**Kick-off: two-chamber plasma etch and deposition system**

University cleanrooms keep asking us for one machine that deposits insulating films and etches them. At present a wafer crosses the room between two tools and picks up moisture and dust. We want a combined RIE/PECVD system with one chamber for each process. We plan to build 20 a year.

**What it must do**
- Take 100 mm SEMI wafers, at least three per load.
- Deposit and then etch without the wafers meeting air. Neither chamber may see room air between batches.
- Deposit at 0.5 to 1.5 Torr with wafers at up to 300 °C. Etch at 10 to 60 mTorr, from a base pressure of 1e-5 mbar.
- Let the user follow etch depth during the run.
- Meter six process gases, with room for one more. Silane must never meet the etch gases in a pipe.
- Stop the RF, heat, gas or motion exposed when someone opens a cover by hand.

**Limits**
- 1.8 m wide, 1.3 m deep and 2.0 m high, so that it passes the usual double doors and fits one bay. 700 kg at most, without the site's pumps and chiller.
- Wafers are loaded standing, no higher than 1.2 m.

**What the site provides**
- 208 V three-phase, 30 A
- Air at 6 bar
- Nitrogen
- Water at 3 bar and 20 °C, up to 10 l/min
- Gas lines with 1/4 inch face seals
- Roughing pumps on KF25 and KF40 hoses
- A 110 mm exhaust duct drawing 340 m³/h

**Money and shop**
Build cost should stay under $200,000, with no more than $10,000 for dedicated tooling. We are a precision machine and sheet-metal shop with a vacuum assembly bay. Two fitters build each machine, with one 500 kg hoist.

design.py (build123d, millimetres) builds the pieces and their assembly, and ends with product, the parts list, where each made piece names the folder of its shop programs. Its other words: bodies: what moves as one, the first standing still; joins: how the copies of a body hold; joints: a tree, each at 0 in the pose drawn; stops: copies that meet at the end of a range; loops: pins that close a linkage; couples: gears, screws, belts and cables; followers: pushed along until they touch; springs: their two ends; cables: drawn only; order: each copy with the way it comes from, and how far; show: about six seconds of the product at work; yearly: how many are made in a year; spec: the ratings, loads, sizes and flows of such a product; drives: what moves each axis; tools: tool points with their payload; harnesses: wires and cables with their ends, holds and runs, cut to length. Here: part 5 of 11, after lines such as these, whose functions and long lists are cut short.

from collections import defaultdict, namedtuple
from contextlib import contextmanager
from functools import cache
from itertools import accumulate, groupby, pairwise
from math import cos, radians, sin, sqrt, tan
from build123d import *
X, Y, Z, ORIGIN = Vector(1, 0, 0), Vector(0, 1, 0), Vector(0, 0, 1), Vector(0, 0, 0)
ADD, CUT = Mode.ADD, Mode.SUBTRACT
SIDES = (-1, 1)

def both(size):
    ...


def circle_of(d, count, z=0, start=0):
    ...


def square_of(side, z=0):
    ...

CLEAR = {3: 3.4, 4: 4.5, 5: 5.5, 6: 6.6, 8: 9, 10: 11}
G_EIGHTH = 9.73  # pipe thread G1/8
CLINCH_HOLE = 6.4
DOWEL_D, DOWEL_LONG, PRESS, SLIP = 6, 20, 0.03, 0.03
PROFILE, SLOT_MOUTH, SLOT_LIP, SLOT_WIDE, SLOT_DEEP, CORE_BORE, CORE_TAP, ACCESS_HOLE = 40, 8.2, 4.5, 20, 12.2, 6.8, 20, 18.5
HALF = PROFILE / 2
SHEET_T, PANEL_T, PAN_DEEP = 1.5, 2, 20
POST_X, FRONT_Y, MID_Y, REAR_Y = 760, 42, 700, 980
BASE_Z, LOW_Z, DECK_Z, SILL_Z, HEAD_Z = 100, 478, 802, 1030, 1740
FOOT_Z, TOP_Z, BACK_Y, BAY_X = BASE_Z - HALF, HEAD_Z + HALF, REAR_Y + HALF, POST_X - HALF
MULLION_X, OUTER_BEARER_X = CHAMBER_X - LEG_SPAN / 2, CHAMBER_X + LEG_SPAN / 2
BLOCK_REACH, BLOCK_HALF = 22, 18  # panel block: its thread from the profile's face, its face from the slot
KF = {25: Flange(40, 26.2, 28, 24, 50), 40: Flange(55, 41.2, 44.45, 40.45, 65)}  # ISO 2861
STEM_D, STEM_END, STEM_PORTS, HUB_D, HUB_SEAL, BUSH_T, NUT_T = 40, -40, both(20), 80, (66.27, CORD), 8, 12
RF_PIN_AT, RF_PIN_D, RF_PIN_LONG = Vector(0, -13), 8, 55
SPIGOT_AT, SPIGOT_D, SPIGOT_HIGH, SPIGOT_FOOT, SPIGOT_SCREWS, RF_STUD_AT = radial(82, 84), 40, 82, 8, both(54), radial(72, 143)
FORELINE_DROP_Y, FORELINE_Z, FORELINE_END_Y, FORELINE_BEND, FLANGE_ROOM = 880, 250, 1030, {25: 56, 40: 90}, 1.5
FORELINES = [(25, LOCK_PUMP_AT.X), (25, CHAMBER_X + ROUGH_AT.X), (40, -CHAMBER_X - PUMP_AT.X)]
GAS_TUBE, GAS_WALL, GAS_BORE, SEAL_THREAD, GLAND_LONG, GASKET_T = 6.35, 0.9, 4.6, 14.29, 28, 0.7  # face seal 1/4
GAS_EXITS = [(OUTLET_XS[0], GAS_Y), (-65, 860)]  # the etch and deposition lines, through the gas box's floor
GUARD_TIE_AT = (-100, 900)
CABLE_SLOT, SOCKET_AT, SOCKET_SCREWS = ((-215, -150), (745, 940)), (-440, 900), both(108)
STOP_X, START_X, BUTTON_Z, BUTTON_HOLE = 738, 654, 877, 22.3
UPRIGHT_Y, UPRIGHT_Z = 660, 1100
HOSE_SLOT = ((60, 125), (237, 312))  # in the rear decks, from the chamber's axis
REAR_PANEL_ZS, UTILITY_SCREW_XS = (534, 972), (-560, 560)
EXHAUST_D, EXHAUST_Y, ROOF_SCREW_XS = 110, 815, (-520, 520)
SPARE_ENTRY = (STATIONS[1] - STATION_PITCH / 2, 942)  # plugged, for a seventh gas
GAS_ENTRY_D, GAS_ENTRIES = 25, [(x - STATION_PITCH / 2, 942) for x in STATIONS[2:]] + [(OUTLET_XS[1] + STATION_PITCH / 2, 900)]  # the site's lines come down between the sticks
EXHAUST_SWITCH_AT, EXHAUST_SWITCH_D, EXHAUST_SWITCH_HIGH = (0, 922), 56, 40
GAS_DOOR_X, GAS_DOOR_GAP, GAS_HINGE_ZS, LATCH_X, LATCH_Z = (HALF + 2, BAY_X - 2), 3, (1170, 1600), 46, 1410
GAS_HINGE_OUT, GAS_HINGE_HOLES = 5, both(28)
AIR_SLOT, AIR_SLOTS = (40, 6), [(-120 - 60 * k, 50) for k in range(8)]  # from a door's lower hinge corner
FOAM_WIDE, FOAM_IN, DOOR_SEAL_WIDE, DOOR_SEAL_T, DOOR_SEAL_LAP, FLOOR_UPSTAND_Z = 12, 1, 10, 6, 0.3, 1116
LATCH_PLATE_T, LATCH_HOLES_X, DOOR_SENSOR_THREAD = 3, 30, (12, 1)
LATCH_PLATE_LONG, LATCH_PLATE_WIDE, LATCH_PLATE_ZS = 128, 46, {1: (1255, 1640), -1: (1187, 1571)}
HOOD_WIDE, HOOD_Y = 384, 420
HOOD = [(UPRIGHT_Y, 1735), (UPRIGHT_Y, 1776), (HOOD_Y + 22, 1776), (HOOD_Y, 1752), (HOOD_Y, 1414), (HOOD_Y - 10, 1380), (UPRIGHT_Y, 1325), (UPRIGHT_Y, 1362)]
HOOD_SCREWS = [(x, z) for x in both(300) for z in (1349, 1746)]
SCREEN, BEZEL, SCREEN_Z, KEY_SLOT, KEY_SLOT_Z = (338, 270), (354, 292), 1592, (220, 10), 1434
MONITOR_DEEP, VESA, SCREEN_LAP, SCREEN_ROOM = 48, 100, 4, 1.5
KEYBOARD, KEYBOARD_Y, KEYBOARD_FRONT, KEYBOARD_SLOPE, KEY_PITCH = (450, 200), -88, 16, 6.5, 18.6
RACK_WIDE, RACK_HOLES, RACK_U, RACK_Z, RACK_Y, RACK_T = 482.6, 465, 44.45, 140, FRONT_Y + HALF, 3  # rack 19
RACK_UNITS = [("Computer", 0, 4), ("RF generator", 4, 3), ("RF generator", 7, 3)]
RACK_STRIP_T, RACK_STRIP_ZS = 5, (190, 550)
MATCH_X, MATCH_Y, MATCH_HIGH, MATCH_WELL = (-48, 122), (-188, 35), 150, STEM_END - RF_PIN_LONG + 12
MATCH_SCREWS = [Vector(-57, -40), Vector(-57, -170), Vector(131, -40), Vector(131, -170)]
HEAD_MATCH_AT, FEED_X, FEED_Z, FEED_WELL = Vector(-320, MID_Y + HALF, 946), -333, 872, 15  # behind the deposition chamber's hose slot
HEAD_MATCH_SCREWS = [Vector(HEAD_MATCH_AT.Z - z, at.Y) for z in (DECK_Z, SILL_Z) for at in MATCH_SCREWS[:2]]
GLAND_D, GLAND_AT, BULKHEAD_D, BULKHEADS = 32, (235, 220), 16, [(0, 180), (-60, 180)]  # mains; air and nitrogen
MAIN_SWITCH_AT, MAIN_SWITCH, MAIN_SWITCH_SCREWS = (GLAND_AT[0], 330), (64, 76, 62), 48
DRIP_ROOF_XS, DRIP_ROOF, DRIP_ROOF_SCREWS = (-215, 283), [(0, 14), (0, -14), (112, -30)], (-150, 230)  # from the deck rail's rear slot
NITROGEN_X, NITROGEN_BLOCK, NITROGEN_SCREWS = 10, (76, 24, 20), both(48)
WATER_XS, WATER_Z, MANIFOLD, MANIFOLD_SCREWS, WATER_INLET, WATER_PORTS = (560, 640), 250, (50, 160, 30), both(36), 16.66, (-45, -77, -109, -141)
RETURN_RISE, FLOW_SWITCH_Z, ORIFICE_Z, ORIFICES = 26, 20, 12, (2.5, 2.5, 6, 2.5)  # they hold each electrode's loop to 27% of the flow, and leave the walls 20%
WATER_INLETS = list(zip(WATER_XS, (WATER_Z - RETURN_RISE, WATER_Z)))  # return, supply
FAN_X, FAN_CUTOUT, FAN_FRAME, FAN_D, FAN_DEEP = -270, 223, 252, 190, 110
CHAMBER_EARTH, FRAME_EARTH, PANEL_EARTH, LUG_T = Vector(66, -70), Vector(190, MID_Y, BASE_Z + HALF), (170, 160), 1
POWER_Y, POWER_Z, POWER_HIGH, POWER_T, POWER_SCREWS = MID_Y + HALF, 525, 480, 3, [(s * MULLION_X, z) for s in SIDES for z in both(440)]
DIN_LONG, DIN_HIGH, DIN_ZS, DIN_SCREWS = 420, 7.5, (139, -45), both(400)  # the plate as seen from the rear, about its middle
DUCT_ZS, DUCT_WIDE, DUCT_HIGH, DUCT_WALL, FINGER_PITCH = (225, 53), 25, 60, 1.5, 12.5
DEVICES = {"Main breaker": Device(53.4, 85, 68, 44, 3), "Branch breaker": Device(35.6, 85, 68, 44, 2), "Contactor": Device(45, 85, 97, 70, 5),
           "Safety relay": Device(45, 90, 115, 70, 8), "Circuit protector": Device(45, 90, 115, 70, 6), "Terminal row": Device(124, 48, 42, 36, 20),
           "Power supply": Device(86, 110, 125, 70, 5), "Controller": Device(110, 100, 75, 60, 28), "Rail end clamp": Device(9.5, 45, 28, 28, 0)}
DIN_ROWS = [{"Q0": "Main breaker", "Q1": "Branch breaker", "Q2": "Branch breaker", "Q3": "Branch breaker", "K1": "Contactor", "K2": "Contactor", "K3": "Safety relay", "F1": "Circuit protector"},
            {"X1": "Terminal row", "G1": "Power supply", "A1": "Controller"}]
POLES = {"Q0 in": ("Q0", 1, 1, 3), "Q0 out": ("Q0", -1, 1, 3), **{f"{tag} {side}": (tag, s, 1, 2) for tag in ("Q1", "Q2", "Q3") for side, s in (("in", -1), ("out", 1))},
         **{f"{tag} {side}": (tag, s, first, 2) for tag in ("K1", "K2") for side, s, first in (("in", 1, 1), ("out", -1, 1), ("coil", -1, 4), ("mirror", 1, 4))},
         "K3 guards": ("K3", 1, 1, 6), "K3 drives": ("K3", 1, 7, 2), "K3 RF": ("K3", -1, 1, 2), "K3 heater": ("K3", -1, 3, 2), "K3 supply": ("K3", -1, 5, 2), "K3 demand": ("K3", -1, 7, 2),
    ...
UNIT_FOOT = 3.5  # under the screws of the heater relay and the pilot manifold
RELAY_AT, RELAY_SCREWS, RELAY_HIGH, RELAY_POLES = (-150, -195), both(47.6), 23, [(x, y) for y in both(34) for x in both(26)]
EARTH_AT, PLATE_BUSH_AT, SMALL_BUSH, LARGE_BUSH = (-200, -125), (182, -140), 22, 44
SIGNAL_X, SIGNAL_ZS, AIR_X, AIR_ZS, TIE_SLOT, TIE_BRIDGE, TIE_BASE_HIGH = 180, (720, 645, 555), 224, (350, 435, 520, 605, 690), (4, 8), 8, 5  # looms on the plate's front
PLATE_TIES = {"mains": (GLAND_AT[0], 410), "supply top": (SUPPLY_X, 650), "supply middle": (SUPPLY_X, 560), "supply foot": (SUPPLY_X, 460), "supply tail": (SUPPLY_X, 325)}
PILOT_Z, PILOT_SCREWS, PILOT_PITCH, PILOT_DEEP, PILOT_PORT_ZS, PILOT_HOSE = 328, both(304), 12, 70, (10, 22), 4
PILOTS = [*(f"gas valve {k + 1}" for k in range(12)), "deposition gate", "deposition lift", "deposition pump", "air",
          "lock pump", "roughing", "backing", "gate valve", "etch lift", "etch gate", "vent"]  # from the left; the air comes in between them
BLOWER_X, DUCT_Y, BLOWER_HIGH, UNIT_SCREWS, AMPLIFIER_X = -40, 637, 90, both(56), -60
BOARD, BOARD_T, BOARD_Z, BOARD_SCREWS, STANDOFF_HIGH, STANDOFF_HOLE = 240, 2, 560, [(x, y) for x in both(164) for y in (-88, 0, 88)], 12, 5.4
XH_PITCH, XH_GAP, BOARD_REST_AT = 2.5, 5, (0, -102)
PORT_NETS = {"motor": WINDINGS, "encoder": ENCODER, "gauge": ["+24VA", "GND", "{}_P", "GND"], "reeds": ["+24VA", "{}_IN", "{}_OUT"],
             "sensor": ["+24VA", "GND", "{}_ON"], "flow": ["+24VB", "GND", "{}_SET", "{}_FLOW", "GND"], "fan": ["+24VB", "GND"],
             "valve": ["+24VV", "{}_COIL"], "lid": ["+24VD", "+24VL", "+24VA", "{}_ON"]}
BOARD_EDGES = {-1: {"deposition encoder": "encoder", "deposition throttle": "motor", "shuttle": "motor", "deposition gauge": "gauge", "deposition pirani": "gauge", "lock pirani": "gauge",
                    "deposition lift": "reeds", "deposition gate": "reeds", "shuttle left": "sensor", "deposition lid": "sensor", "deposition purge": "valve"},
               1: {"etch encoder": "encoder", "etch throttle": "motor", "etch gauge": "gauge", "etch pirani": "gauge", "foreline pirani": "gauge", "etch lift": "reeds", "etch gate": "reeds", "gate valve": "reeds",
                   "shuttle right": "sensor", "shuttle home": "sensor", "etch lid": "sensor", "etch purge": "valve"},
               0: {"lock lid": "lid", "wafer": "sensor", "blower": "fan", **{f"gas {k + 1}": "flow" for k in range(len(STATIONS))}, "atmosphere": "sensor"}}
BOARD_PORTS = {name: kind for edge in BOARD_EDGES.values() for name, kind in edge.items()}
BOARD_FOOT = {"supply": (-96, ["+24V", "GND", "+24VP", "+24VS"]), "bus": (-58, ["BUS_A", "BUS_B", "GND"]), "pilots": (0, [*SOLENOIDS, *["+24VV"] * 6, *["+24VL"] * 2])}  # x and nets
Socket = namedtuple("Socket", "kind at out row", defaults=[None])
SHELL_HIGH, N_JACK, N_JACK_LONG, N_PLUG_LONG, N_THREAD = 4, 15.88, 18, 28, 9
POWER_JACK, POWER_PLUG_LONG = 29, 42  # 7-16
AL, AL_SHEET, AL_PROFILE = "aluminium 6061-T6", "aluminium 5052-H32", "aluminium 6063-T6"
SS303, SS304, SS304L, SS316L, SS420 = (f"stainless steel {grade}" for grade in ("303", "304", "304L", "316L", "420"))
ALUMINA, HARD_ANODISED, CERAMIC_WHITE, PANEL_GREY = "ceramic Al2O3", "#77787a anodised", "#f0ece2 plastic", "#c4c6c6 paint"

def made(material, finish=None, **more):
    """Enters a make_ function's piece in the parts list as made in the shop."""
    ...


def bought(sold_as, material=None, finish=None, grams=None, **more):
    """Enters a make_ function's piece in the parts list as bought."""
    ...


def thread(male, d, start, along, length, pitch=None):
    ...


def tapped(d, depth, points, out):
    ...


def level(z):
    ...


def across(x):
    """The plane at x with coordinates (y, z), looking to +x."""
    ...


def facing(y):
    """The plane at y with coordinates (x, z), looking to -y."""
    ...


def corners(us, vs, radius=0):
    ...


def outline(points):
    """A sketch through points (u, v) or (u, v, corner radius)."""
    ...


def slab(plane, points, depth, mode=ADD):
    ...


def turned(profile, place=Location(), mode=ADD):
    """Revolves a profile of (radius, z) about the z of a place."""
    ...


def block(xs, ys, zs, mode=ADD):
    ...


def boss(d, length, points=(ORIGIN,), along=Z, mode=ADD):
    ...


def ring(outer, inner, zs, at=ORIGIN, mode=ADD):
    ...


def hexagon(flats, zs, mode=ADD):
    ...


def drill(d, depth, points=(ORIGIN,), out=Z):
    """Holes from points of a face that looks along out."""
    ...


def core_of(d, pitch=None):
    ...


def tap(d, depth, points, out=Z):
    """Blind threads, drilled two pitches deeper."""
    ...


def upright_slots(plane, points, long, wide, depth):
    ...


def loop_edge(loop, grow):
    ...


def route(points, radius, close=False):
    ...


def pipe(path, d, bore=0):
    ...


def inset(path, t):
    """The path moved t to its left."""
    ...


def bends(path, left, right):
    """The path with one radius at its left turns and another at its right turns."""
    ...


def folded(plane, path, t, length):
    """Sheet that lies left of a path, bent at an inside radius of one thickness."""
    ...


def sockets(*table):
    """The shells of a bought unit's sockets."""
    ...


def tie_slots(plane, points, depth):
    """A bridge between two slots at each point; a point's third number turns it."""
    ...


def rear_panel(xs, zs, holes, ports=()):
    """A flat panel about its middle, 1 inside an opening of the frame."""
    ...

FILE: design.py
@made(AL_SHEET, PANEL_GREY)
def make_utility_panel():
    zs = (BASE_Z + HALF, LOW_Z - HALF)
    ports = [(KF[size].outer + 2 * FLANGE_ROOM, x, FORELINE_Z) for size, x in FORELINES] + [(GLAND_D + 0.3, *GLAND_AT)] + [(BULKHEAD_D + 0.3, *at) for at in BULKHEADS]
    ports += [(BUTTON_HOLE, *MAIN_SWITCH_AT)] + [(CLEAR[4], MAIN_SWITCH_AT[0] + at.X, MAIN_SWITCH_AT[1] + at.Y) for at in square_of(MAIN_SWITCH_SCREWS)]
    ports += [(d, x + dx, z) for x, z in WATER_INLETS for d, dx in ((24, 0), *((CLEAR[5], dx) for dx in MANIFOLD_SCREWS))]
    with BuildPart() as sheet:
        add(rear_panel(both(2 * BAY_X), zs, [(x, z) for x in UTILITY_SCREW_XS for z in (zs[0] + BLOCK_REACH, zs[1] - BLOCK_REACH)], [*ports, (CLINCH_HOLE, *PANEL_EARTH)]))
        block([FAN_X + x for x in both(FAN_CUTOUT)], (-PANEL_T, 0), both(FAN_CUTOUT), CUT)
    return sheet.part


@made(SS304)
def make_roof():  # the site's exhaust duct bolts over its hole
    middle = (MID_Y + REAR_Y) / 2
    with BuildPart() as roof:
        slab(level(0), corners(both(2 * POST_X + PROFILE - 1), both(REAR_Y - MID_Y + PROFILE), 2), SHEET_T)
        drill(EXHAUST_D, SHEET_T, [Y * (EXHAUST_Y - middle)], -Z)
        drill(CLEAR[5], SHEET_T, [at + Y * (EXHAUST_Y - middle) for at in circle_of(EXHAUST_D + 24, 4, 0, 45)], -Z)
        drill(CLEAR[5], SHEET_T, [(x, y - middle) for x in ROOF_SCREW_XS for y in (MID_Y, REAR_Y)], -Z)
        drill(CLEAR[8], SHEET_T, [(s * POST_X, MID_Y - middle) for s in SIDES], -Z)
        drill(GAS_ENTRY_D, SHEET_T, [(x, y - middle) for x, y in (*GAS_ENTRIES, SPARE_ENTRY)], -Z)
        drill(BULKHEAD_D + 0.3, SHEET_T, [Vector(EXHAUST_SWITCH_AT) - Y * middle], -Z)
    return roof.part


@bought("slit push-in grommet for 1/4 tube, panel hole 25", "rubber EPDM", "black rubber", 4)
def make_gas_entry_grommet():
    """One of the site's welded gas lines passes it, so that the line's only joint lies inside the exhausted box."""
    r = GAS_ENTRY_D / 2
    with BuildPart() as grommet:
        turned([(r - 2, -3), (r - 0.3, -3), (r + 0.8, 0), (r + 0.2, 0), (r + 0.2, SHEET_T), (r + 3, SHEET_T), (r + 3, SHEET_T + 2), (GAS_TUBE / 2, SHEET_T + 2), (GAS_TUBE / 2, SHEET_T), (r - 2, SHEET_T)])
    return grommet.part


@bought("push-in blanking plug for panel hole 25", "rubber EPDM", "black rubber", 4)
def make_gas_entry_plug():
    """It gives way to a grommet when a seventh gas comes in."""
    r = GAS_ENTRY_D / 2
    with BuildPart() as plug:
        turned([(r - 2, -3), (r - 0.3, -3), (r + 0.8, 0), (r + 0.2, 0), (r + 0.2, SHEET_T), (r + 3, SHEET_T), (r + 3, SHEET_T + 2), (0, SHEET_T + 2), (0, SHEET_T), (r - 2, SHEET_T)])
    return plug.part


@bought("differential pressure switch 25 Pa, bulkhead port M16 x 1.5, two contacts 24 V 1 A", "PBT-GF30", "black plastic", 90, threads=[thread(True, BULKHEAD_D, ORIGIN, Z, 10)])
def make_exhaust_switch():
    """Its contacts are made only while the gas box is below the room's pressure."""
    with BuildPart() as switch:
        turned([(0, -EXHAUST_SWITCH_HIGH), (EXHAUST_SWITCH_D / 2, -EXHAUST_SWITCH_HIGH, 4), (EXHAUST_SWITCH_D / 2, 0), (BULKHEAD_D / 2, 0), (BULKHEAD_D / 2, 10), (2, 10), (2, -5), (0, -5)])
        drill(4, 8, [(EXHAUST_SWITCH_D / 4, 0, -EXHAUST_SWITCH_HIGH)], -Z)
    return switch.part


@made(SS304)
def make_gas_box_floor():
    back = REAR_Y - MID_Y
    with BuildPart() as floor:
        folded(across(1 - BAY_X), [(0.5 - HALF, FLOOR_UPSTAND_Z - SILL_Z - HALF), (0.5 - HALF, 0), (back + 12, 0)], SHEET_T, 2 * BAY_X - 2)
        block(both(PROFILE + 2), (back - HALF - 1, back + 12), (0, SHEET_T), CUT)
        drill(CLEAR[5], SHEET_T, [(x, y) for x in ROOF_SCREW_XS for y in (0, back)], -Z)
        drill(GAS_ENTRY_D, SHEET_T, [(x, y - MID_Y) for x, y in GAS_EXITS], -Z)
        slab(level(0), corners(CABLE_SLOT[0], [y - MID_Y for y in CABLE_SLOT[1]], 6), SHEET_T, CUT)
        drill(CLINCH_HOLE, SHEET_T, [(SOCKET_AT[0] + x, SOCKET_AT[1] - MID_Y) for x in SOCKET_SCREWS], -Z)
        tie_slots(level(0), [(GUARD_TIE_AT[0], GUARD_TIE_AT[1] - MID_Y, 90)], SHEET_T)
    return floor.part


@made(AL_SHEET, PANEL_GREY)
def make_gas_box_door():
    with BuildPart() as leaf:
        slab(facing(PANEL_T / 2), corners([x - BAY_X for x in GAS_DOOR_X], (GAS_DOOR_GAP, HEAD_Z - SILL_Z - PROFILE - GAS_DOOR_GAP), 3), PANEL_T)
        drill(CLINCH_HOLE, PANEL_T, [(-HALF, PANEL_T / 2, z + dz - SILL_Z - HALF) for z in GAS_HINGE_ZS for dz in GAS_HINGE_HOLES], Y)
        drill(19.2, PANEL_T, [(LATCH_X - BAY_X, PANEL_T / 2, LATCH_Z - SILL_Z - HALF)], Y)
        upright_slots(facing(PANEL_T / 2), AIR_SLOTS, *AIR_SLOT, PANEL_T)
    return leaf.part


DOOR_SEAL = "self-adhesive EPDM lip seal 10 x 6, 3 m"

def gas_door_seal(side):
    """Round the door's inner face and past its stops; its lip wipes the frame. About the mullion's foot."""
    opening = sorted((side * HALF, side * BAY_X)), (0, HEAD_Z - SILL_Z - PROFILE)
    with BuildPart() as seal:
        for grow, mode in ((DOOR_SEAL_LAP, ADD), (DOOR_SEAL_LAP - DOOR_SEAL_WIDE, CUT)):
            slab(facing(0), loop_edge((*opening, -grow, None), grow), DOOR_SEAL_T, mode)
        for z in LATCH_PLATE_ZS[side]:
            for start, grow, mode in ((HALF, DOOR_SEAL_WIDE, ADD), (0, 0, CUT)):
                block((side * start, side * (HALF + LATCH_PLATE_WIDE + grow)), (-DOOR_SEAL_T, 0), [z + dz - SILL_Z - HALF for dz in both(LATCH_PLATE_LONG + 2 * grow)], mode)
    return seal.part


@bought(DOOR_SEAL, "rubber EPDM", "black rubber", 70)
def make_left_gas_door_seal():
    return gas_door_seal(-1)


@bought(DOOR_SEAL, "rubber EPDM", "black rubber", 70)
def make_right_gas_door_seal():
    return gas_door_seal(1)


def hinge_leaf(side, knuckles):
    """A leaf about the pin's axis z; it lies on y = -GAS_HINGE_OUT."""
    block((side * 5.5, side * 29), (-GAS_HINGE_OUT, -2), both(48))
    for zs in knuckles:
        boss(9.6, zs[1] - zs[0], [Z * zs[0]])
        block((0, side * 6), (-4.5, -2), zs)
    drill(CLEAR[5], 3, [(side * HALF, -2, z) for z in GAS_HINGE_HOLES], Y)


@bought("butt hinge for slotted profile 48 x 58", "zinc", "black paint", 35)
def make_frame_leaf():
    with BuildPart() as leaf:
        hinge_leaf(1, [(-24, -12), (12, 24)])
        boss(5, 48, [Z * -24])
    return leaf.part


@bought("butt hinge for slotted profile 48 x 58", "zinc", "black paint", 30)
def make_door_leaf():
    with BuildPart() as leaf:
        hinge_leaf(-1, [both(23.8)])
        drill(5.1, 48, [Z * 24])
    return leaf.part


LATCH, LATCH_LONG, CAM_T = "quarter-turn latch M19 with wing, spring-loaded", 16, 3


@bought(LATCH, "zinc", "chrome", 30, threads=[thread(True, 19, ORIGIN, -Z, LATCH_LONG)])
def make_latch_housing():
    with BuildPart() as housing:
        turned([(6, 3), (11, 3), (13, 0), (9.5, 0), (9.5, -LATCH_LONG), (6, -LATCH_LONG)])
    return housing.part


@bought(LATCH, "zinc", "chrome", 22, threads=tapped(4, 8, [Z * (-LATCH_LONG - CAM_T)], -Z))
def make_latch_wing():
    with BuildPart() as wing:
        turned([(0, 6), (8, 6), (8, 3.05), (5.95, 3.05), (5.95, -LATCH_LONG - 0.1), (0, -LATCH_LONG - 0.1)])
        block(both(4), both(28), (5, 18))
        block(both(6), both(6), (-LATCH_LONG - CAM_T, -LATCH_LONG))
        drill(4, 8, [Z * (-LATCH_LONG - CAM_T)], -Z)
    return wing.part


@bought("latch cam 34, square 6", "steel", "zinc steel", 14)
def make_latch_cam():
    with BuildPart() as cam:
        slab(level(-CAM_T), corners((-9, 34), both(16), 6), CAM_T)
        block(both(6.05), both(6.05), (-CAM_T, 0), CUT)
    return cam.part


def panel_nut(d, flats):
    with BuildPart() as nut:
        hexagon(flats, (-4, 0))
        drill(d, 4)
    return nut.part


@bought("latch nut M19 x 1, 22 across flats", "steel", "zinc steel", 5, threads=tapped(19, 4, [ORIGIN], Z))
def make_latch_nut():
    return panel_nut(19, 22)


DOOR_SENSOR_AT = Vector(LATCH_HOLES_X, HALF - PANEL_T, 0)


@made(AL_SHEET, PANEL_GREY)
def make_latch_plate():
    """The stop of a gas box door, about its screws in the mullion's side."""
    face = DOOR_SENSOR_AT.Y
    with BuildPart() as plate:
        folded(level(-LATCH_PLATE_LONG / 2), [(LATCH_PLATE_WIDE, face), (0, face), (0, -10)], LATCH_PLATE_T, LATCH_PLATE_LONG)
        drill(CLEAR[5], LATCH_PLATE_T, [Z * z for z in both(96)], -X)
        drill(DOOR_SENSOR_THREAD[0], LATCH_PLATE_T, [DOOR_SENSOR_AT], Y)
        drill(7, LATCH_PLATE_T, [DOOR_SENSOR_AT + Z * z for z in both(64)], Y)
        drill(4, LATCH_PLATE_T, [DOOR_SENSOR_AT + Z * z for z in both(108)], Y)
    return plate.part


@bought("door interlock sensor M12 x 1 with hexagon collar, two channels, 24 V", "PBT-GF30", "black plastic", 15,
        threads=[thread(True, DOOR_SENSOR_THREAD[0], Z * -LATCH_PLATE_T, Z, LATCH_PLATE_T - 0.3, DOOR_SENSOR_THREAD[1])])
def make_door_sensor():
    with BuildPart() as sensor:
        boss(DOOR_SENSOR_THREAD[0], 27.7, [Z * -28])
        hexagon(17, (-LATCH_PLATE_T - 5, -LATCH_PLATE_T))
    return sensor.part


# ======== Monitor, keyboard and buttons
def about_screen(path):
    return [(y - HOOD_Y, z - SCREEN_Z) for y, z in path]


@made(SS304)
def make_monitor_hood():
    with BuildPart() as hood:
        folded(across(-HOOD_WIDE / 2), about_screen(HOOD), SHEET_T, HOOD_WIDE)
        slab(facing(SHEET_T), corners(both(BEZEL[0] + 1), both(BEZEL[1] + 1), 2), SHEET_T, CUT)
        slab(facing(SHEET_T), corners(both(KEY_SLOT[0]), [KEY_SLOT_Z - SCREEN_Z + z for z in both(KEY_SLOT[1])], 2), SHEET_T, CUT)
        drill(CLINCH_HOLE, SHEET_T, [(x, UPRIGHT_Y - HOOD_Y, z - SCREEN_Z) for x, z in HOOD_SCREWS], Y)
    return hood.part


@made(SS304)
def make_hood_cheek():
    with BuildPart() as cheek:
        slab(across(-SHEET_T / 2), bends(inset(about_screen(HOOD), SHEET_T), SHEET_T, 2 * SHEET_T)[1:-1], SHEET_T)
        drill(CLEAR[5], SHEET_T, [(SHEET_T / 2, MONITOR_DEEP + 16, z) for z in both(VESA)], X)
    return cheek.part


@made(AL_SHEET)
def make_monitor_bracket():
    left, right = both(HOOD_WIDE - 2 * SHEET_T)
    with BuildPart() as bracket:
        folded(level(-64), [(left, 28), (left, 0), (right, 0), (right, 28)], PANEL_T, 128)
        drill(CLEAR[4], PANEL_T, [(x, 0, z) for x in both(VESA) for z in both(VESA)], -Y)  # VESA 100
        drill(CLINCH_HOLE, right - left, [(right, 16, z) for z in both(VESA)], X)
    return bracket.part


MONITOR = "LCD monitor 17 inch, 100 to 240 V 30 W, VESA 100"
MONITOR_SOCKETS = {name: Socket(kind, Vector(x, MONITOR_DEEP, -105), Y, X) for name, kind, x in (("mains", "C13", -100), ("video", "HDMI", -150))}
VESA_HOLES = [(x, MONITOR_DEEP, z) for x in both(VESA) for z in both(VESA)]


@bought(MONITOR, "ABS", "#c9cbcc plastic", 2300, threads=tapped(4, 8, VESA_HOLES, Y))
def make_monitor_case():
    with BuildPart() as case:
        slab(facing(MONITOR_DEEP), corners(both(370), (-170, 152), 6), MONITOR_DEEP - 2)
        slab(facing(2), corners(both(BEZEL[0]), both(BEZEL[1]), 2), 4)
        block(both(SCREEN[0]), (-2, 1), both(SCREEN[1]), CUT)
        slab(facing(4), corners(*(both(side + 2 * (SCREEN_LAP + SCREEN_ROOM)) for side in SCREEN)), 3, CUT)
        block(both(KEY_SLOT[0]), (2, 6), [KEY_SLOT_Z - SCREEN_Z + z for z in both(KEY_SLOT[1])], CUT)
        drill(4, 8, VESA_HOLES, Y)
        sockets(*MONITOR_SOCKETS.values())
    return case.part


@bought(MONITOR, "glass", "#0c0e0d plastic", 700)
def make_monitor_screen():
    with BuildPart() as screen:
        slab(facing(4), corners(*(both(side + 2 * SCREEN_LAP) for side in SCREEN)), 2.7)
    return screen.part


@bought(MONITOR, "ABS", "black plastic", 10)
def make_monitor_keys():
    with BuildPart() as keys:
        block(both(KEY_SLOT[0]), (2, 6), [KEY_SLOT_Z - SCREEN_Z + z for z in both(KEY_SLOT[1])])
    return keys.part


KEYBOARD_NAME = "keyboard with trackball, 5 V"
KEY_DECK = Plane((0, 0, KEYBOARD_FRONT), x_dir=X, z_dir=Z.rotate(Axis.X, KEYBOARD_SLOPE))
# first column, row and the keys' widths, in key pitches
KEY_ROWS = [(0, 0, [1.5, 1, 1.5, 7, 1.5, 1, 1.5]), (0, 1, [2.25] + [1] * 10 + [2.75]), (0, 2, [1.75] + [1] * 11 + [2.25]), (0, 3, [1.5] + [1] * 12 + [1.5]),
            (0, 4, [1] * 13 + [2]), (0, 6, [1]), (2, 6, [1] * 4), (6.5, 6, [1] * 4), (11, 6, [1] * 4), (15.4, 0, [1.5, 1.5]),
            *((15.4, row, [1] * 3) for row in (3, 4, 6)), (18.8, 0, [2, 1, 1]), *((18.8, row, [1] * 4) for row in (1, 2, 3, 4))]
KEY_CORNER, TRACKBALL_AT = (-11.4 * KEY_PITCH, 22), (5.5 * KEY_PITCH, 22 + 2 * KEY_PITCH)


def key_mat(mode):
    slab(KEY_DECK.offset(-6), corners(both(-2 * KEY_CORNER[0]), (KEY_CORNER[1], KEY_CORNER[1] + 7 * KEY_PITCH)), 2, mode)


@bought(KEYBOARD_NAME, "ABS", "#e6e4d6 plastic", 900)
def make_keyboard_case():
    wide, deep = KEYBOARD
    with BuildPart() as case:
        slab(across(-wide / 2), [(0, 0, 2), (deep, 0, 2), (deep, KEYBOARD_FRONT + deep * tan(radians(KEYBOARD_SLOPE)), 4), (0, KEYBOARD_FRONT, 5)], wide)
        key_mat(CUT)
        with BuildSketch(KEY_DECK):
            for column, row, widths in KEY_ROWS:
                with Locations((KEY_CORNER[0] + column * KEY_PITCH, KEY_CORNER[1] + row * KEY_PITCH)):
                    Rectangle(sum(widths) * KEY_PITCH, KEY_PITCH, align=Align.MIN)
            with Locations(TRACKBALL_AT):
                Circle(16)
        extrude(amount=-4, mode=CUT)
    return case.part


@bought(KEYBOARD_NAME, "ABS", "#cfcdbf plastic", 450)
def make_keyboard_keys():
    with BuildPart() as keys:
        key_mat(ADD)
        with BuildSketch(KEY_DECK.offset(-4)):
            for column, row, widths in KEY_ROWS:
                for k, width in enumerate(widths):
                    with Locations((KEY_CORNER[0] + (column + sum(widths[:k]) + width / 2) * KEY_PITCH, KEY_CORNER[1] + (row + 0.5) * KEY_PITCH)):
                        Rectangle(width * KEY_PITCH - 1, KEY_PITCH - 1)
        extrude(amount=11, taper=11)
        turned([(0, -4), (15, -4), (15, 8, 11), (0, 8)], KEY_DECK.location * Pos(*TRACKBALL_AT))
    return keys.part


STOP_BUTTON = "emergency stop button 22 mm, 40 mm head, twist release, 2 NC, with yellow disc"


@bought(STOP_BUTTON, "PA6-GF30", "#e8c860 plastic", 20, threads=[thread(True, 22, ORIGIN, -Z, 13)])
def make_stop_button_body():
    with BuildPart() as body:
        turned([(0, -13), (11, -13), (11, 0), (30, 0), (30, 1), (14.75, 1), (14.75, 11), (8, 11), (8, -6), (0, -6)])
    return body.part


@bought(STOP_BUTTON, "PC", "#a8161c plastic", 14)
def make_stop_button_head():
    with BuildPart() as head:
        turned([(0, -1), (7.95, -1), (7.95, 20), (20, 20), (20, 36, 7), (0, 39)])
    return head.part


@bought("push button 22 mm, black, 36 head", "PA6-GF30", "black plastic", 22, threads=[thread(True, 22, ORIGIN, -Z, 13)])
def make_start_button():
    with BuildPart() as button:
        turned([(0, -13), (11, -13), (11, 0), (18, 0), (18, 6, 2), (13, 6), (13, 4.5), (0, 4.5)])
    return button.part


@bought("contact block with fixing ring for 22 mm buttons, 2 contacts 24 V 3 A", "PA6-GF30", "dark grey plastic", 32, threads=tapped(22, 14 - SHEET_T, [Z * -SHEET_T], Z))
def make_contact_block():
    with BuildPart() as contacts:
        ring(29, 22, (-14, -SHEET_T))
        block(both(30), both(40), (-47, -14))
    return contacts.part


# ======== Rack units and matching networks
def rack_holes(units):
    return [(x, z) for x in both(RACK_HOLES) for z in (6.35, units * RACK_U - 6.35)]


@made(AL)
def make_rack_strip():
    with BuildPart() as strip:
        slab(facing(RACK_STRIP_T / 2), corners((RACK_HOLES / 2 - 8 - MULLION_X, 14), (-4, 10 * RACK_U + 4), 2), RACK_STRIP_T)
        drill(CLEAR[5], RACK_STRIP_T, [(0, RACK_STRIP_T / 2, z - RACK_Z) for z in RACK_STRIP_ZS], Y)
        drill(5, RACK_STRIP_T, [(x - MULLION_X, RACK_STRIP_T / 2, start * RACK_U + z) for _, start, units in RACK_UNITS for x, z in rack_holes(units) if x > 0], Y)
    return strip.part


def rack_unit(units, deep):
    high = units * RACK_U
    block(both(RACK_WIDE), (-RACK_T, 0), (0.4, high - 0.4))
    block(both(430), (0, deep), (2, high - 2))
    drill(6.5, RACK_T, [(x, 0, z) for x, z in rack_holes(units)], Y)
    for x in both(410):
        pipe(route([(x, -1, 25), (x, -30, 25), (x, -30, high - 25), (x, -1, high - 25)], 10), 8)


COMPUTER_DEEP, GENERATOR_DEEP = 450, 400
COMPUTER_SOCKETS = {name: Socket(kind, Vector(x, COMPUTER_DEEP, z), Y, X) for name, (kind, x, z) in {
    "mains": ("C13", 20, 50), "etch serial": ("D-sub 9", -170, 150), "deposition serial": ("D-sub 9", -120, 150), "video": ("HDMI", -180, 60),
    "network": ("RJ45", -90, 60), "keyboard": ("USB-A", 190, 80), "camera": ("USB-A", 150, 80), "endpoint": ("RJ45", 170, 130)}.items()}
GENERATOR_SOCKETS = {name: Socket(kind, Vector(x, GENERATOR_DEEP, 66), Y, X) for name, (kind, x) in {"mains": ("C13", 20), "serial": ("D-sub 9", -150), "match": ("D-sub 15", -40), "interlock": ("M8 3", -95)}.items()}
GENERATOR_JACK = Socket("N", Vector(90, GENERATOR_DEEP + N_JACK_LONG, 66), Y)
MATCH_SOCKET, MATCH_JACK = Socket("D-sub 15", Vector(MATCH_X[1], -130, -120), X, Y), Socket("N", Vector(MATCH_X[1] + N_JACK_LONG, -80, -120), X)


@bought("rack computer 4U with a PoE port, 208 V 250 W", "steel", "#d8d4c4 paint", 13000)
def make_computer():
    with BuildPart() as computer:
        rack_unit(4, COMPUTER_DEEP)
        sockets(*COMPUTER_SOCKETS.values())
        block((30, 180), (-RACK_T, -1), (60, 150), CUT)
        with Locations(*[(-90, -RACK_T, z) for z in range(40, 150, 15)]):
            Box(170, 4, 6, mode=CUT)
    return computer.part


@bought("RF generator 13.56 MHz 500 W, 3U, 208 V 1100 W", "steel", "#d8d4c4 paint", 16000, threads=[thread(True, N_JACK, GENERATOR_JACK.at, -Y, N_THREAD + 2)])
def make_rf_generator():
    with BuildPart() as generator:
        rack_unit(3, GENERATOR_DEEP)
        sockets(*GENERATOR_SOCKETS.values())
        block((-160, -20), (-RACK_T, -1), (70, 110), CUT)
        boss(22, 14, [(x, -RACK_T, 50) for x in (40, 90, 140)], -Y)
        boss(N_JACK, N_JACK_LONG, [GENERATOR_JACK.at], -Y)  # N jack
    return generator.part


def match_case(holes, flange_zs):
    slab(level(-MATCH_HIGH), corners(MATCH_X, MATCH_Y, 3), MATCH_HIGH)
    xs = min(at.X for at in holes) - 8, max(at.X for at in holes) + 8
    for z in flange_zs:
        for y in {at.Y for at in holes}:
            slab(level(z), corners(xs, (y - 9, y + 9), 3), PANEL_T)
    drill(CLEAR[5], MATCH_HIGH, holes)
    boss(N_JACK, N_JACK_LONG, [MATCH_JACK.at], -X)  # N jack
    sockets(MATCH_SOCKET)


MATCH_THREAD, MATCH_OUTPUT = thread(True, N_JACK, MATCH_JACK.at, -X, N_THREAD + 2), Socket("7-16", Vector(HEAD_MATCH_AT.Z - FEED_Z, FEED_X - HEAD_MATCH_AT.X, N_JACK_LONG - FEED_WELL), Z)


@bought("automatic RF matching network 13.56 MHz 600 W, 24 V", "aluminium", "aluminium", 4500, threads=[MATCH_THREAD])
def make_matching_network():
    """Its output is a socket in a shielded well, which is open below for the hoses and drains there."""
    with BuildPart() as match:
        match_case(MATCH_SCREWS, (-PANEL_T, -MATCH_HIGH))
        block((-38, 38), (-38, MATCH_Y[1] - 2), (MATCH_WELL, 0), CUT)
        block(both(44), (-6, 14), (-MATCH_HIGH, 0), CUT)
        drill(RF_PIN_D, RF_PIN_LONG - STEM_END + 2, [RF_PIN_AT])
    return match.part


@bought("automatic RF matching network 13.56 MHz 600 W, 24 V, closed case, 7-16 output 20 A", "aluminium", "aluminium", 4500,
        threads=[MATCH_THREAD, thread(True, POWER_JACK, MATCH_OUTPUT.at, -Z, N_THREAD + 2)])
def make_showerhead_match():
    with BuildPart() as match:
        match_case(HEAD_MATCH_SCREWS, [-PANEL_T])
        drill(50, N_JACK_LONG, [MATCH_OUTPUT.at])
        boss(POWER_JACK, N_JACK_LONG, [MATCH_OUTPUT.at], -Z)  # 7-16 jack
    return match.part


@bought("7-16 coax plug for RG393, 20 A", "brass", "chrome", 110, threads=tapped(POWER_JACK, N_THREAD, [Z * -N_THREAD], -Z))
def make_feed_plug():
    with BuildPart() as plug:
        hexagon(32, (-N_THREAD, 10))
        boss(20, POWER_PLUG_LONG)
        drill(POWER_JACK, N_THREAD)
    return plug.part


@bought("N plug for RG393, clamp type", "brass", "chrome", 40, threads=tapped(N_JACK, N_THREAD, [Z * -N_THREAD], -Z))
def make_coax_plug():
    with BuildPart() as plug:
        turned([(0, 0), (N_JACK / 2, 0), (N_JACK / 2, -N_THREAD), (10, -N_THREAD), (10, 8), (8, 8), (8, N_PLUG_LONG, 1), (0, N_PLUG_LONG)])
    return plug.part


# ======== Power plate and services: parts stand on z = 0
@made("galvanised steel DX51D", "zinc steel")
def make_power_plate():
    with BuildPart() as plate:
        slab(level(-POWER_T), corners(both(2 * MULLION_X + PROFILE - 4), both(POWER_HIGH), 4), POWER_T)
        drill(CLEAR[5], POWER_T, POWER_SCREWS)
        drill(4, POWER_T, [(x, y) for x in DIN_SCREWS for y in (*DIN_ZS, *DUCT_ZS)])
        drill(4, POWER_T, [(RELAY_AT[0] + x, RELAY_AT[1]) for x in RELAY_SCREWS] + [(x, PILOT_Z - POWER_Z) for x in PILOT_SCREWS])
        drill(STANDOFF_HOLE, POWER_T, [(x, y + BOARD_Z - POWER_Z) for x, y in BOARD_SCREWS])
        drill(CLEAR[6], POWER_T, [EARTH_AT])
        drill(SMALL_BUSH, POWER_T, [PLATE_BUSH_AT])
        tie_slots(level(0), [(s * x, z - POWER_Z, 0) for s in SIDES for x, zs in ((SIGNAL_X, SIGNAL_ZS), (AIR_X, AIR_ZS)) for z in zs], -POWER_T)
        tie_slots(level(0), [(-x, z - POWER_Z, 0) for x, z in PLATE_TIES.values()], -POWER_T)
    return plate.part


@bought("top-hat rail 35 x 7.5, 420 long", "steel", "zinc steel", 140)
def make_din_rail():
    half = [(13.5, 0), (13.5, 6.5), (17.5, 6.5), (17.5, 7.5), (12.5, 7.5), (12.5, 1)]  # EN 60715
    with BuildPart() as rail:
        slab(across(-DIN_LONG / 2), half + [(-u, v) for u, v in half[::-1]], DIN_LONG)
        drill(CLEAR[4], 1, [X * x for x in DIN_SCREWS], -Z)
    return rail.part


def rail_places(row):
    """Where each device of a row starts, between two end clamps."""
    pieces = {"start": "Rail end clamp", **row, "end": "Rail end clamp"}
    return {tag: (piece, x) for (tag, piece), x in zip(pieces.items(), accumulate((DEVICES[piece].wide for piece in pieces.values()), initial=DIN_SCREWS[0] + 20))}


def pole_at(device, side, pole):
    return Vector((pole - 0.5) * device.wide / device.poles, side * device.high / 2, DIN_HIGH + 0.55 * device.shoulder)


def poles_at(name):
    """The middle of a group of poles, on the plate."""
    tag, side, first, count = POLES[name]
    (piece, x), z = next((rail_places(row)[tag], z) for row, z in zip(DIN_ROWS, DIN_ZS) if tag in row)
    return pole_at(DEVICES[piece], side, first + (count - 1) / 2) + (x, z)


def duct_of(name):
    return min(DUCT_ZS, key=lambda z: abs(z - poles_at(name).Y))


def wiring_duct(z):
    """Its fingers are broken out where wires come in."""
    entries = [poles_at(name) - Y * z for name in POLES if abs(poles_at(name).Y - z) < 3 * DUCT_WIDE]
    fingers = [(FINGER_PITCH * k, s * (DUCT_WIDE - DUCT_WALL) / 2, DUCT_HIGH / 2) for s in SIDES for k in range(-16, 17)]
    with BuildPart() as duct:
        block(both(DIN_LONG), both(DUCT_WIDE), (0, 10))
        block(both(DIN_LONG), both(DUCT_WIDE - 2 * DUCT_WALL), (DUCT_WALL, 10), CUT)
        with Locations(*[(x, y, z) for x, y, z in fingers if not any(abs(at.X - x) < 11 and at.Y * y > 0 for at in entries)]):
            Box(6.5, DUCT_WALL, DUCT_HIGH)
        drill(CLEAR[4], DUCT_WALL, [X * x for x in DIN_SCREWS], -Z)
    return duct.part


@bought("slotted wiring duct 25 x 60, 420 long", "PVC", "grey plastic", 130)
def make_upper_duct():
    return wiring_duct(DUCT_ZS[0])


@bought("slotted wiring duct 25 x 60, 420 long, open both sides", "PVC", "grey plastic", 120)
def make_middle_duct():
    return wiring_duct(DUCT_ZS[1])


def rail_device(piece, *table):
    """It starts at x = 0 and clips over the rail's flanges."""
    size = DEVICES[piece]
    with BuildPart() as device:
        block((0, size.wide), both(size.high), (2, DIN_HIGH + size.shoulder))
        block((0, size.wide), both(45), (2, DIN_HIGH + size.deep))
        block((0, size.wide), both(32), (2, DIN_HIGH), CUT)
        block((0, size.wide), both(35.1), (DIN_HIGH - 1.05, DIN_HIGH), CUT)
        for s in SIDES if size.poles else ():
            drill(min(4, 0.8 * size.wide / size.poles), 8, [pole_at(size, s, k + 1) for k in range(size.poles)], Y * s)
        sockets(*table)
    return device.part


CONTROLLER_SOCKET = Socket("RJ45", Vector(50, 0, DIN_HIGH + DEVICES["Controller"].deep), Z, X)


@bought("main circuit breaker 3-pole 30 A, 208 V", "PA6-GF30 V0", "light grey plastic", 360)
def make_main_breaker():
    return rail_device("Main breaker")


@bought("branch circuit breaker 2-pole C13, 208 V", "PA6-GF30 V0", "light grey plastic", 240)
def make_branch_breaker():
    return rail_device("Branch breaker")


@bought("rail contactor 3-pole 25 A, 208 V, coil 24 V, with mirror contact", "PA6-GF30 V0", "dark grey plastic", 530)
def make_contactor():
    return rail_device("Contactor")


@bought("two-channel emergency stop relay 24 V, 3 NO 8 A", "PA6-GF30 V0", "yellow plastic", 200)
def make_safety_relay():
    return rail_device("Safety relay")


@bought("electronic fuse and distributor 24 V, 4 channels: 10, 10, 2 and 2 A", "PA6-GF30 V0", "light grey plastic", 170)
def make_circuit_protector():
    return rail_device("Circuit protector")


@bought("row of 20 rail terminals 6 mm2, 32 A, with plug-in bridges and earth terminals", "PA6 V0", "grey plastic", 190)
def make_terminal_row():
    return rail_device("Terminal row")


@bought("rail supply 208 V to 24 V 20 A", "aluminium", "aluminium", 1300)
def make_power_supply():
    return rail_device("Power supply")


@bought("rail controller 24 V, 14 in, 10 out, with thermocouple input, two RS-485 ports and Ethernet", "PC-ABS V0", "dark grey plastic", 420)
def make_controller():
    return rail_device("Controller", CONTROLLER_SOCKET)


@bought("end clamp for top-hat rail, spring clip", "PA6 V0", "grey plastic", 8)
def make_rail_end_clamp():
    return rail_device("Rail end clamp")


@bought("heater solid state relay 25 A, 208 V, control 24 V", "aluminium", "white plastic", 100)
def make_heater_relay():
    with BuildPart() as relay:
        block(both(60), both(45), (0, RELAY_HIGH))
        drill(CLEAR[4], RELAY_HIGH, [(x, 0, RELAY_HIGH) for x in RELAY_SCREWS])
        drill(10, RELAY_HIGH - UNIT_FOOT, [(x, 0, RELAY_HIGH) for x in RELAY_SCREWS])
        drill(4, 8, [(*at, RELAY_HIGH) for at in RELAY_POLES])
    return relay.part


PILOT_SOCKET = Socket("IDC 34", Vector(0, -PILOT_DEEP / 2 - 14, 18), Z, X)


def pilot_port(name, k=0):
    return Socket("fitting", Vector(((len(PILOTS) - 1) / 2 - PILOTS.index(name)) * PILOT_PITCH, PILOT_DEEP / 2, PILOT_PORT_ZS[k]), Y)


@bought("pilot valve manifold, 18 single solenoid valves 5/2 and 4 double 5/3 closed centre, two voltage zones, 24 V 1 W a coil, push-in 4, unused ports plugged", "aluminium", "aluminium", 1650)
def make_pilot_manifold():
    valves = [name for name in PILOTS if name != "air"]
    with BuildPart() as manifold:
        block(both(2 * PILOT_SCREWS[1] + 16), both(PILOT_DEEP), (0, UNIT_FOOT))
        block(both(2 * PILOT_SCREWS[1] - 16), both(PILOT_DEEP), (0, 30))
        block(both(58), (PILOT_SOCKET.at.Y - 6, 0), (0, PILOT_SOCKET.at.Z))
        with Locations(*[(pilot_port(name).at.X, 0, 44) for name in valves]):
            Box(PILOT_PITCH - 1.5, PILOT_DEEP - 4, 28)
        sockets(PILOT_SOCKET)
        drill(PILOT_HOSE, 10, [pilot_port(name, k).at for name in valves for k in (0, 1)], Y)
        drill(8, 14, [pilot_port("air", 1).at], Y)
        drill(CLEAR[4], UNIT_FOOT, [X * x for x in PILOT_SCREWS], -Z)
    return manifold.part


def port_nets(name):
    return BOARD_FOOT[name][1] if name in BOARD_FOOT else [net.format(name.upper().replace(" ", "_")) for net in PORT_NETS[BOARD_PORTS[name]]]


def port_at(name):
    """The middle of a socket, on the board's edge."""
    if name in BOARD_FOOT:
        return Vector(BOARD_FOOT[name][0], -BOARD / 2)
    side, edge = next((side, list(edge)) for side, edge in BOARD_EDGES.items() if name in edge)
    widths, k = [XH_PITCH * len(port_nets(port)) + XH_GAP * (1 + abs(side) / 2) for port in edge], edge.index(name)
    along = sum(widths[:k]) + (widths[k] - sum(widths)) / 2
    return Vector(side * BOARD / 2, -along) if side else Vector(along, BOARD / 2)


@made("FR4", "green plastic")
def make_interface_board():
    with BuildPart() as board:
        slab(level(0), corners(both(BOARD), both(BOARD)), BOARD_T)
        drill(3.2, BOARD_T, BOARD_SCREWS, -Z)
    return board.part


@bought("self-clinching standoff M3 x 12", "steel", "zinc steel", 2, threads=tapped(3, 10, [Z * STANDOFF_HIGH], Z))
def make_board_standoff():
    with BuildPart() as standoff:
        boss(STANDOFF_HOLE + 2 * PRESS, STANDOFF_HIGH + POWER_T, [Z * -POWER_T])
        drill(3, 10, [Z * STANDOFF_HIGH])
    return standoff.part


@bought("self-adhesive board support, 12 high", "PA6", "white plastic", 1)
def make_board_rest():
    """Takes the push of the ribbon's plug."""
    with BuildPart() as rest:
        slab(level(0), corners(both(18), both(18), 2), 1.5)
        boss(5, STANDOFF_HIGH)
    return rest.part


@bought("ISO4032 M6", "brass", "brass")
def make_earth_nut():
    with BuildPart() as nut:
        hexagon(10, (0, 5.2))
        drill(6, 5.2, out=-Z)
    return nut.part


@bought("self-adhesive cable tie mount 19 x 19", "PA6", "white plastic", 1)
def make_tie_mount():
    with BuildPart() as mount:
        slab(level(0), corners(both(19), both(19), 2), 1.5)
        block(both(11), both(6), (0, TIE_BASE_HIGH))
        block(both(6), both(6), (1.5, TIE_BASE_HIGH - 1.2), CUT)
    return mount.part


def cable_bush(hole):
    """Tight in its hole, with a barb behind the sheet."""
    r = hole / 2
    with BuildPart() as bush:
        turned([(r - 1.5, -6), (r - 0.3, -6), (r + 0.8, -POWER_T), (r + 0.2, -POWER_T), (r + 0.2, 0), (r + 1.5, 0), (r + 1.5, 1.5), (r - 1.5, 1.5, 1)])
    return bush.part


@bought("push-in cable grommet for hole 22", "TPE", "black rubber", 1)
def make_small_grommet():
    return cable_bush(SMALL_BUSH)


@bought("push-in cable grommet for hole 44", "TPE", "black rubber", 2)
def make_large_grommet():
    return cable_bush(LARGE_BUSH)


def edge_trim(slot, radius):
    """Round the rim of a slot in a sheet whose top is z = 0."""
    rim = lambda grow: outline(loop_edge((*slot, radius, None), grow))
    with BuildPart() as trim:
        extrude(level(-SHEET_T - 1) * (rim(3) - rim(-1.5)), SHEET_T + 2, dir=Z)
        extrude(level(-SHEET_T) * (rim(4) - rim(0)), SHEET_T, dir=Z, mode=CUT)
    return trim.part


@bought("grommet strip for 1.5 sheet, 510 long", "rubber EPDM", "black rubber", 7)
def make_floor_grommet():
    return edge_trim(CABLE_SLOT, 6)


@bought("grommet strip for 1.5 sheet, 260 long", "rubber EPDM", "black rubber", 4)
def make_deck_grommet():
    return edge_trim(HOSE_SLOT, 12)


def pipe_grommet(size):
    """Slit, so that it goes on behind the flange; the panel's outer face is z = 0."""
    hole, bore = KF[size].outer / 2 + FLANGE_ROOM, KF[size].tube / 2
    with BuildPart() as grommet:
        ring(2 * hole + 5, 2 * bore, (-PANEL_T - 1.5, 1.5))
        ring(2 * hole + 10, 2 * hole, (-PANEL_T, 0), mode=CUT)
    return grommet.part

@bought("split pipe grommet for tube 28, hole 43", "rubber EPDM", "black rubber", 12)
def make_small_pipe_grommet():
    return pipe_grommet(25)


@bought("split pipe grommet for tube 44.5, hole 58", "rubber EPDM", "black rubber", 16)
def make_large_pipe_grommet():
    return pipe_grommet(40)


FLOW_SOCKET = Socket("M8 3", Z * 44, Z)


@bought("calorimetric water flow switch G1/8, 24 V", SS316L, "stainless", 70, threads=[thread(True, G_EIGHTH, ORIGIN, -Z, 8)])
def make_flow_switch():
    with BuildPart() as switch:
        turned([(0, -MANIFOLD[0] / 2), (2, -MANIFOLD[0] / 2), (2, -8), (G_EIGHTH / 2, -8), (G_EIGHTH / 2, 0), (9, 0), (9, FLOW_SOCKET.at.Z, 2), (0, FLOW_SOCKET.at.Z)])
        hexagon(19, (0, 10))
        sockets(FLOW_SOCKET)
    return switch.part


def manifold_bar(rise):
    """About the mouth of its gallery."""
    wide, long, high = MANIFOLD
    block(both(wide), (-long, 0), (-high / 2, high / 2 + rise))
    drill(12, long - 8, out=Y)
    tap(WATER_INLET, 12, [ORIGIN], Y)  # G3/8
    tap(5, 11, [X * x for x in MANIFOLD_SCREWS], Y)


@made("brass C360")
def make_water_manifold():
    top = MANIFOLD[2] / 2
    with BuildPart() as manifold:
        manifold_bar(0)
        drill(G_EIGHTH, top, [(0, y, top) for y in WATER_PORTS])
    return manifold.part


@made("brass C360")
def make_return_manifold():
    """Each loop passes a flow switch and an orifice of its own before it joins the others."""
    half, top = MANIFOLD[0] / 2, MANIFOLD[2] / 2 + RETURN_RISE
    with BuildPart() as manifold:
        manifold_bar(RETURN_RISE)
        for y, orifice in zip(WATER_PORTS, ORIFICES):
            drill(orifice, top, [(0, y, top)])
            for at, out, deep in (((0, y, top), Z, top - ORIFICE_Z), ((-half, y, FLOW_SWITCH_Z), -X, half)):
                drill(core_of(G_EIGHTH), deep, [at], out)
                tap(G_EIGHTH, 10, [at], out)
    return manifold.part


def bulkhead(d, flats, bore, high):
    with BuildPart() as fitting:
        turned([(0, -15), (d / 2, -15), (d / 2, high, 2), (0, high)])
        hexagon(flats, (0, 6))
        drill(bore, high + 15, [Z * high])
    return fitting.part


@bought("mains cable gland M32 x 1.5 for cable 18", "PA6", "black plastic", 40, threads=[thread(True, GLAND_D, ORIGIN, -Z, 15)])
def make_mains_gland():
    return bulkhead(GLAND_D, 36, 18, 34)


@bought("gland lock nut M32 x 1.5", "PA6", "black plastic", 5, threads=tapped(GLAND_D, 4, [ORIGIN], Z))
def make_gland_nut():
    return panel_nut(GLAND_D, 41)


@bought("push-in bulkhead union M16 x 1.5 for 8 hose", "brass", "chrome", 35, threads=[thread(True, BULKHEAD_D, ORIGIN, -Z, 15)])
def make_bulkhead_union():
    return bulkhead(BULKHEAD_D, 19, 8, 16)


@bought("bulkhead lock nut M16 x 1.5", "brass", "chrome", 5, threads=tapped(BULKHEAD_D, 4, [ORIGIN], Z))
def make_bulkhead_nut():
    return panel_nut(BULKHEAD_D, 19)


ISOLATOR = "rotary main isolator 3-pole 40 A, 208 V, with shrouded terminals and red padlock handle"
MAIN_SWITCH_POLES = {name: Socket("ferrule", Vector(0, y, -MAIN_SWITCH[2]), -Z, X) for name, y in zip(("load", "line"), both(44))}


@bought(ISOLATOR, "PA6-GF30 V0", "dark grey plastic", 260, threads=tapped(4, 9, square_of(MAIN_SWITCH_SCREWS), Z))
def make_main_switch():
    """About the panel's inner face."""
    wide, high, deep = MAIN_SWITCH
    with BuildPart() as switch:
        slab(level(-deep), corners(both(wide), both(high), 3), deep)
        boss(22, PANEL_T + 4)
        drill(8.1, 20, [Z * (PANEL_T + 4)])
        drill(4, 9, square_of(MAIN_SWITCH_SCREWS))
        drill(6, 10, [poles.at + X * x for poles in MAIN_SWITCH_POLES.values() for x in (-15, 0, 15)], -Z)
    return switch.part


@bought(ISOLATOR, "PA6-GF30 V0", "red plastic", 25)
def make_main_switch_handle():
    foot = PANEL_T + 4
    with BuildPart() as handle:
        turned([(0, foot - 20), (4, foot - 20), (4, foot), (22, foot), (22, foot + 6, 2), (0, foot + 6)])
        slab(level(foot), corners(both(12), both(54), 4), 26)
        drill(8, 12, [(6, 16, foot + 16)], X)  # for the padlock
    return handle.part


@made(AL_SHEET)
def make_drip_roof():
    """It keeps what drips from the hoses off the power plate's terminals."""
    with BuildPart() as roof:
        folded(across(DRIP_ROOF_XS[0]), DRIP_ROOF, SHEET_T, DRIP_ROOF_XS[1] - DRIP_ROOF_XS[0])
        drill(CLEAR[5], SHEET_T, [X * x for x in DRIP_ROOF_SCREWS], -Y)
    return roof.part


NITROGEN_PORTS = {name: Socket("fitting", Vector(*(way * size / 2 for way, size in zip(out, NITROGEN_BLOCK))) - Z * NITROGEN_BLOCK[2] / 2, out)
                  for name, out in (("supply", Y), ("lock", -Z), ("deposition", -X), ("etch", X))}


@bought("push-in distributor block, two ports 8 and two ports 4", "aluminium", "aluminium", 85)
def make_nitrogen_block():
    long, wide, high = NITROGEN_BLOCK
    with BuildPart() as body:
        slab(level(-high), corners(both(long), both(wide), 2), high)
        drill(CLEAR[5], high, [X * x for x in NITROGEN_SCREWS])
        for port in NITROGEN_PORTS.values():
            drill(PILOT_HOSE if port.out.X else 8, 5, [port.at], port.out)
    return body.part


@bought("centrifugal blower 24 V 18 W, 40 outlet, on a foot", "PBT-GF30", "black plastic", 380)
def make_cooling_blower():
    reach = DUCT_Y - MID_Y
    with BuildPart() as blower:
        block(both(72), (reach, 14), (0, 3))
        boss(96, 44, [(26, reach - 22, 14)], Y)
        boss(SPIGOT_D, BLOWER_HIGH - 14, [(0, reach, 14)])
        drill(SPIGOT_D - 4, BLOWER_HIGH - 14, [(0, reach, BLOWER_HIGH)])
        drill(56, 38, [(26, reach - 22, 14)], -Y)
        drill(CLEAR[5], 3, [X * x for x in UNIT_SCREWS], -Z)
    return blower.part


FAN_TERMINALS = Socket("spring", Vector(FAN_D / 2 + 12, 0, -70), X, Z)


@bought("snap-in filter fan 208 V 45 W, 280 m3/h, double insulated, for cut-out 223", "ABS V0", "light grey plastic", 1700)
def make_cabinet_fan():
    """Blows into the cabinet; the air leaves under the rear bay and behind the lock. The panel's outer face is z = 0."""
    half, hook = FAN_CUTOUT / 2 - 0.3, -PANEL_T - 0.1
    with BuildPart() as fan:
        slab(level(0), corners(both(FAN_FRAME), both(FAN_FRAME), 8), 6)
        block(both(2 * half), both(2 * half), (-25, 0))
        boss(FAN_D, FAN_DEEP, along=-Z)
        block((0, FAN_TERMINALS.at.X), both(24), [FAN_TERMINALS.at.Z + z for z in both(30)])
        block(both(2 * half - 4), both(2 * half - 4), (-23, 4), CUT)
        drill(FAN_D - 4, FAN_DEEP - 2)
        with Locations(*[(0, y, z) for y in range(-72, 73, 9) for z in (5, 1 - FAN_DEEP)]):
            Box(110, 6, 2, mode=CUT)
        with GridLocations(160, 9, 2, 17), Locations(Z * 5):
            Box(44, 6, 2, mode=CUT)
        for s in SIDES:
            slab(facing(20), [(s * (half - 1), hook), (s * (half + 1), hook), (s * (half - 1), hook - 10)], 40)
    return fan.part
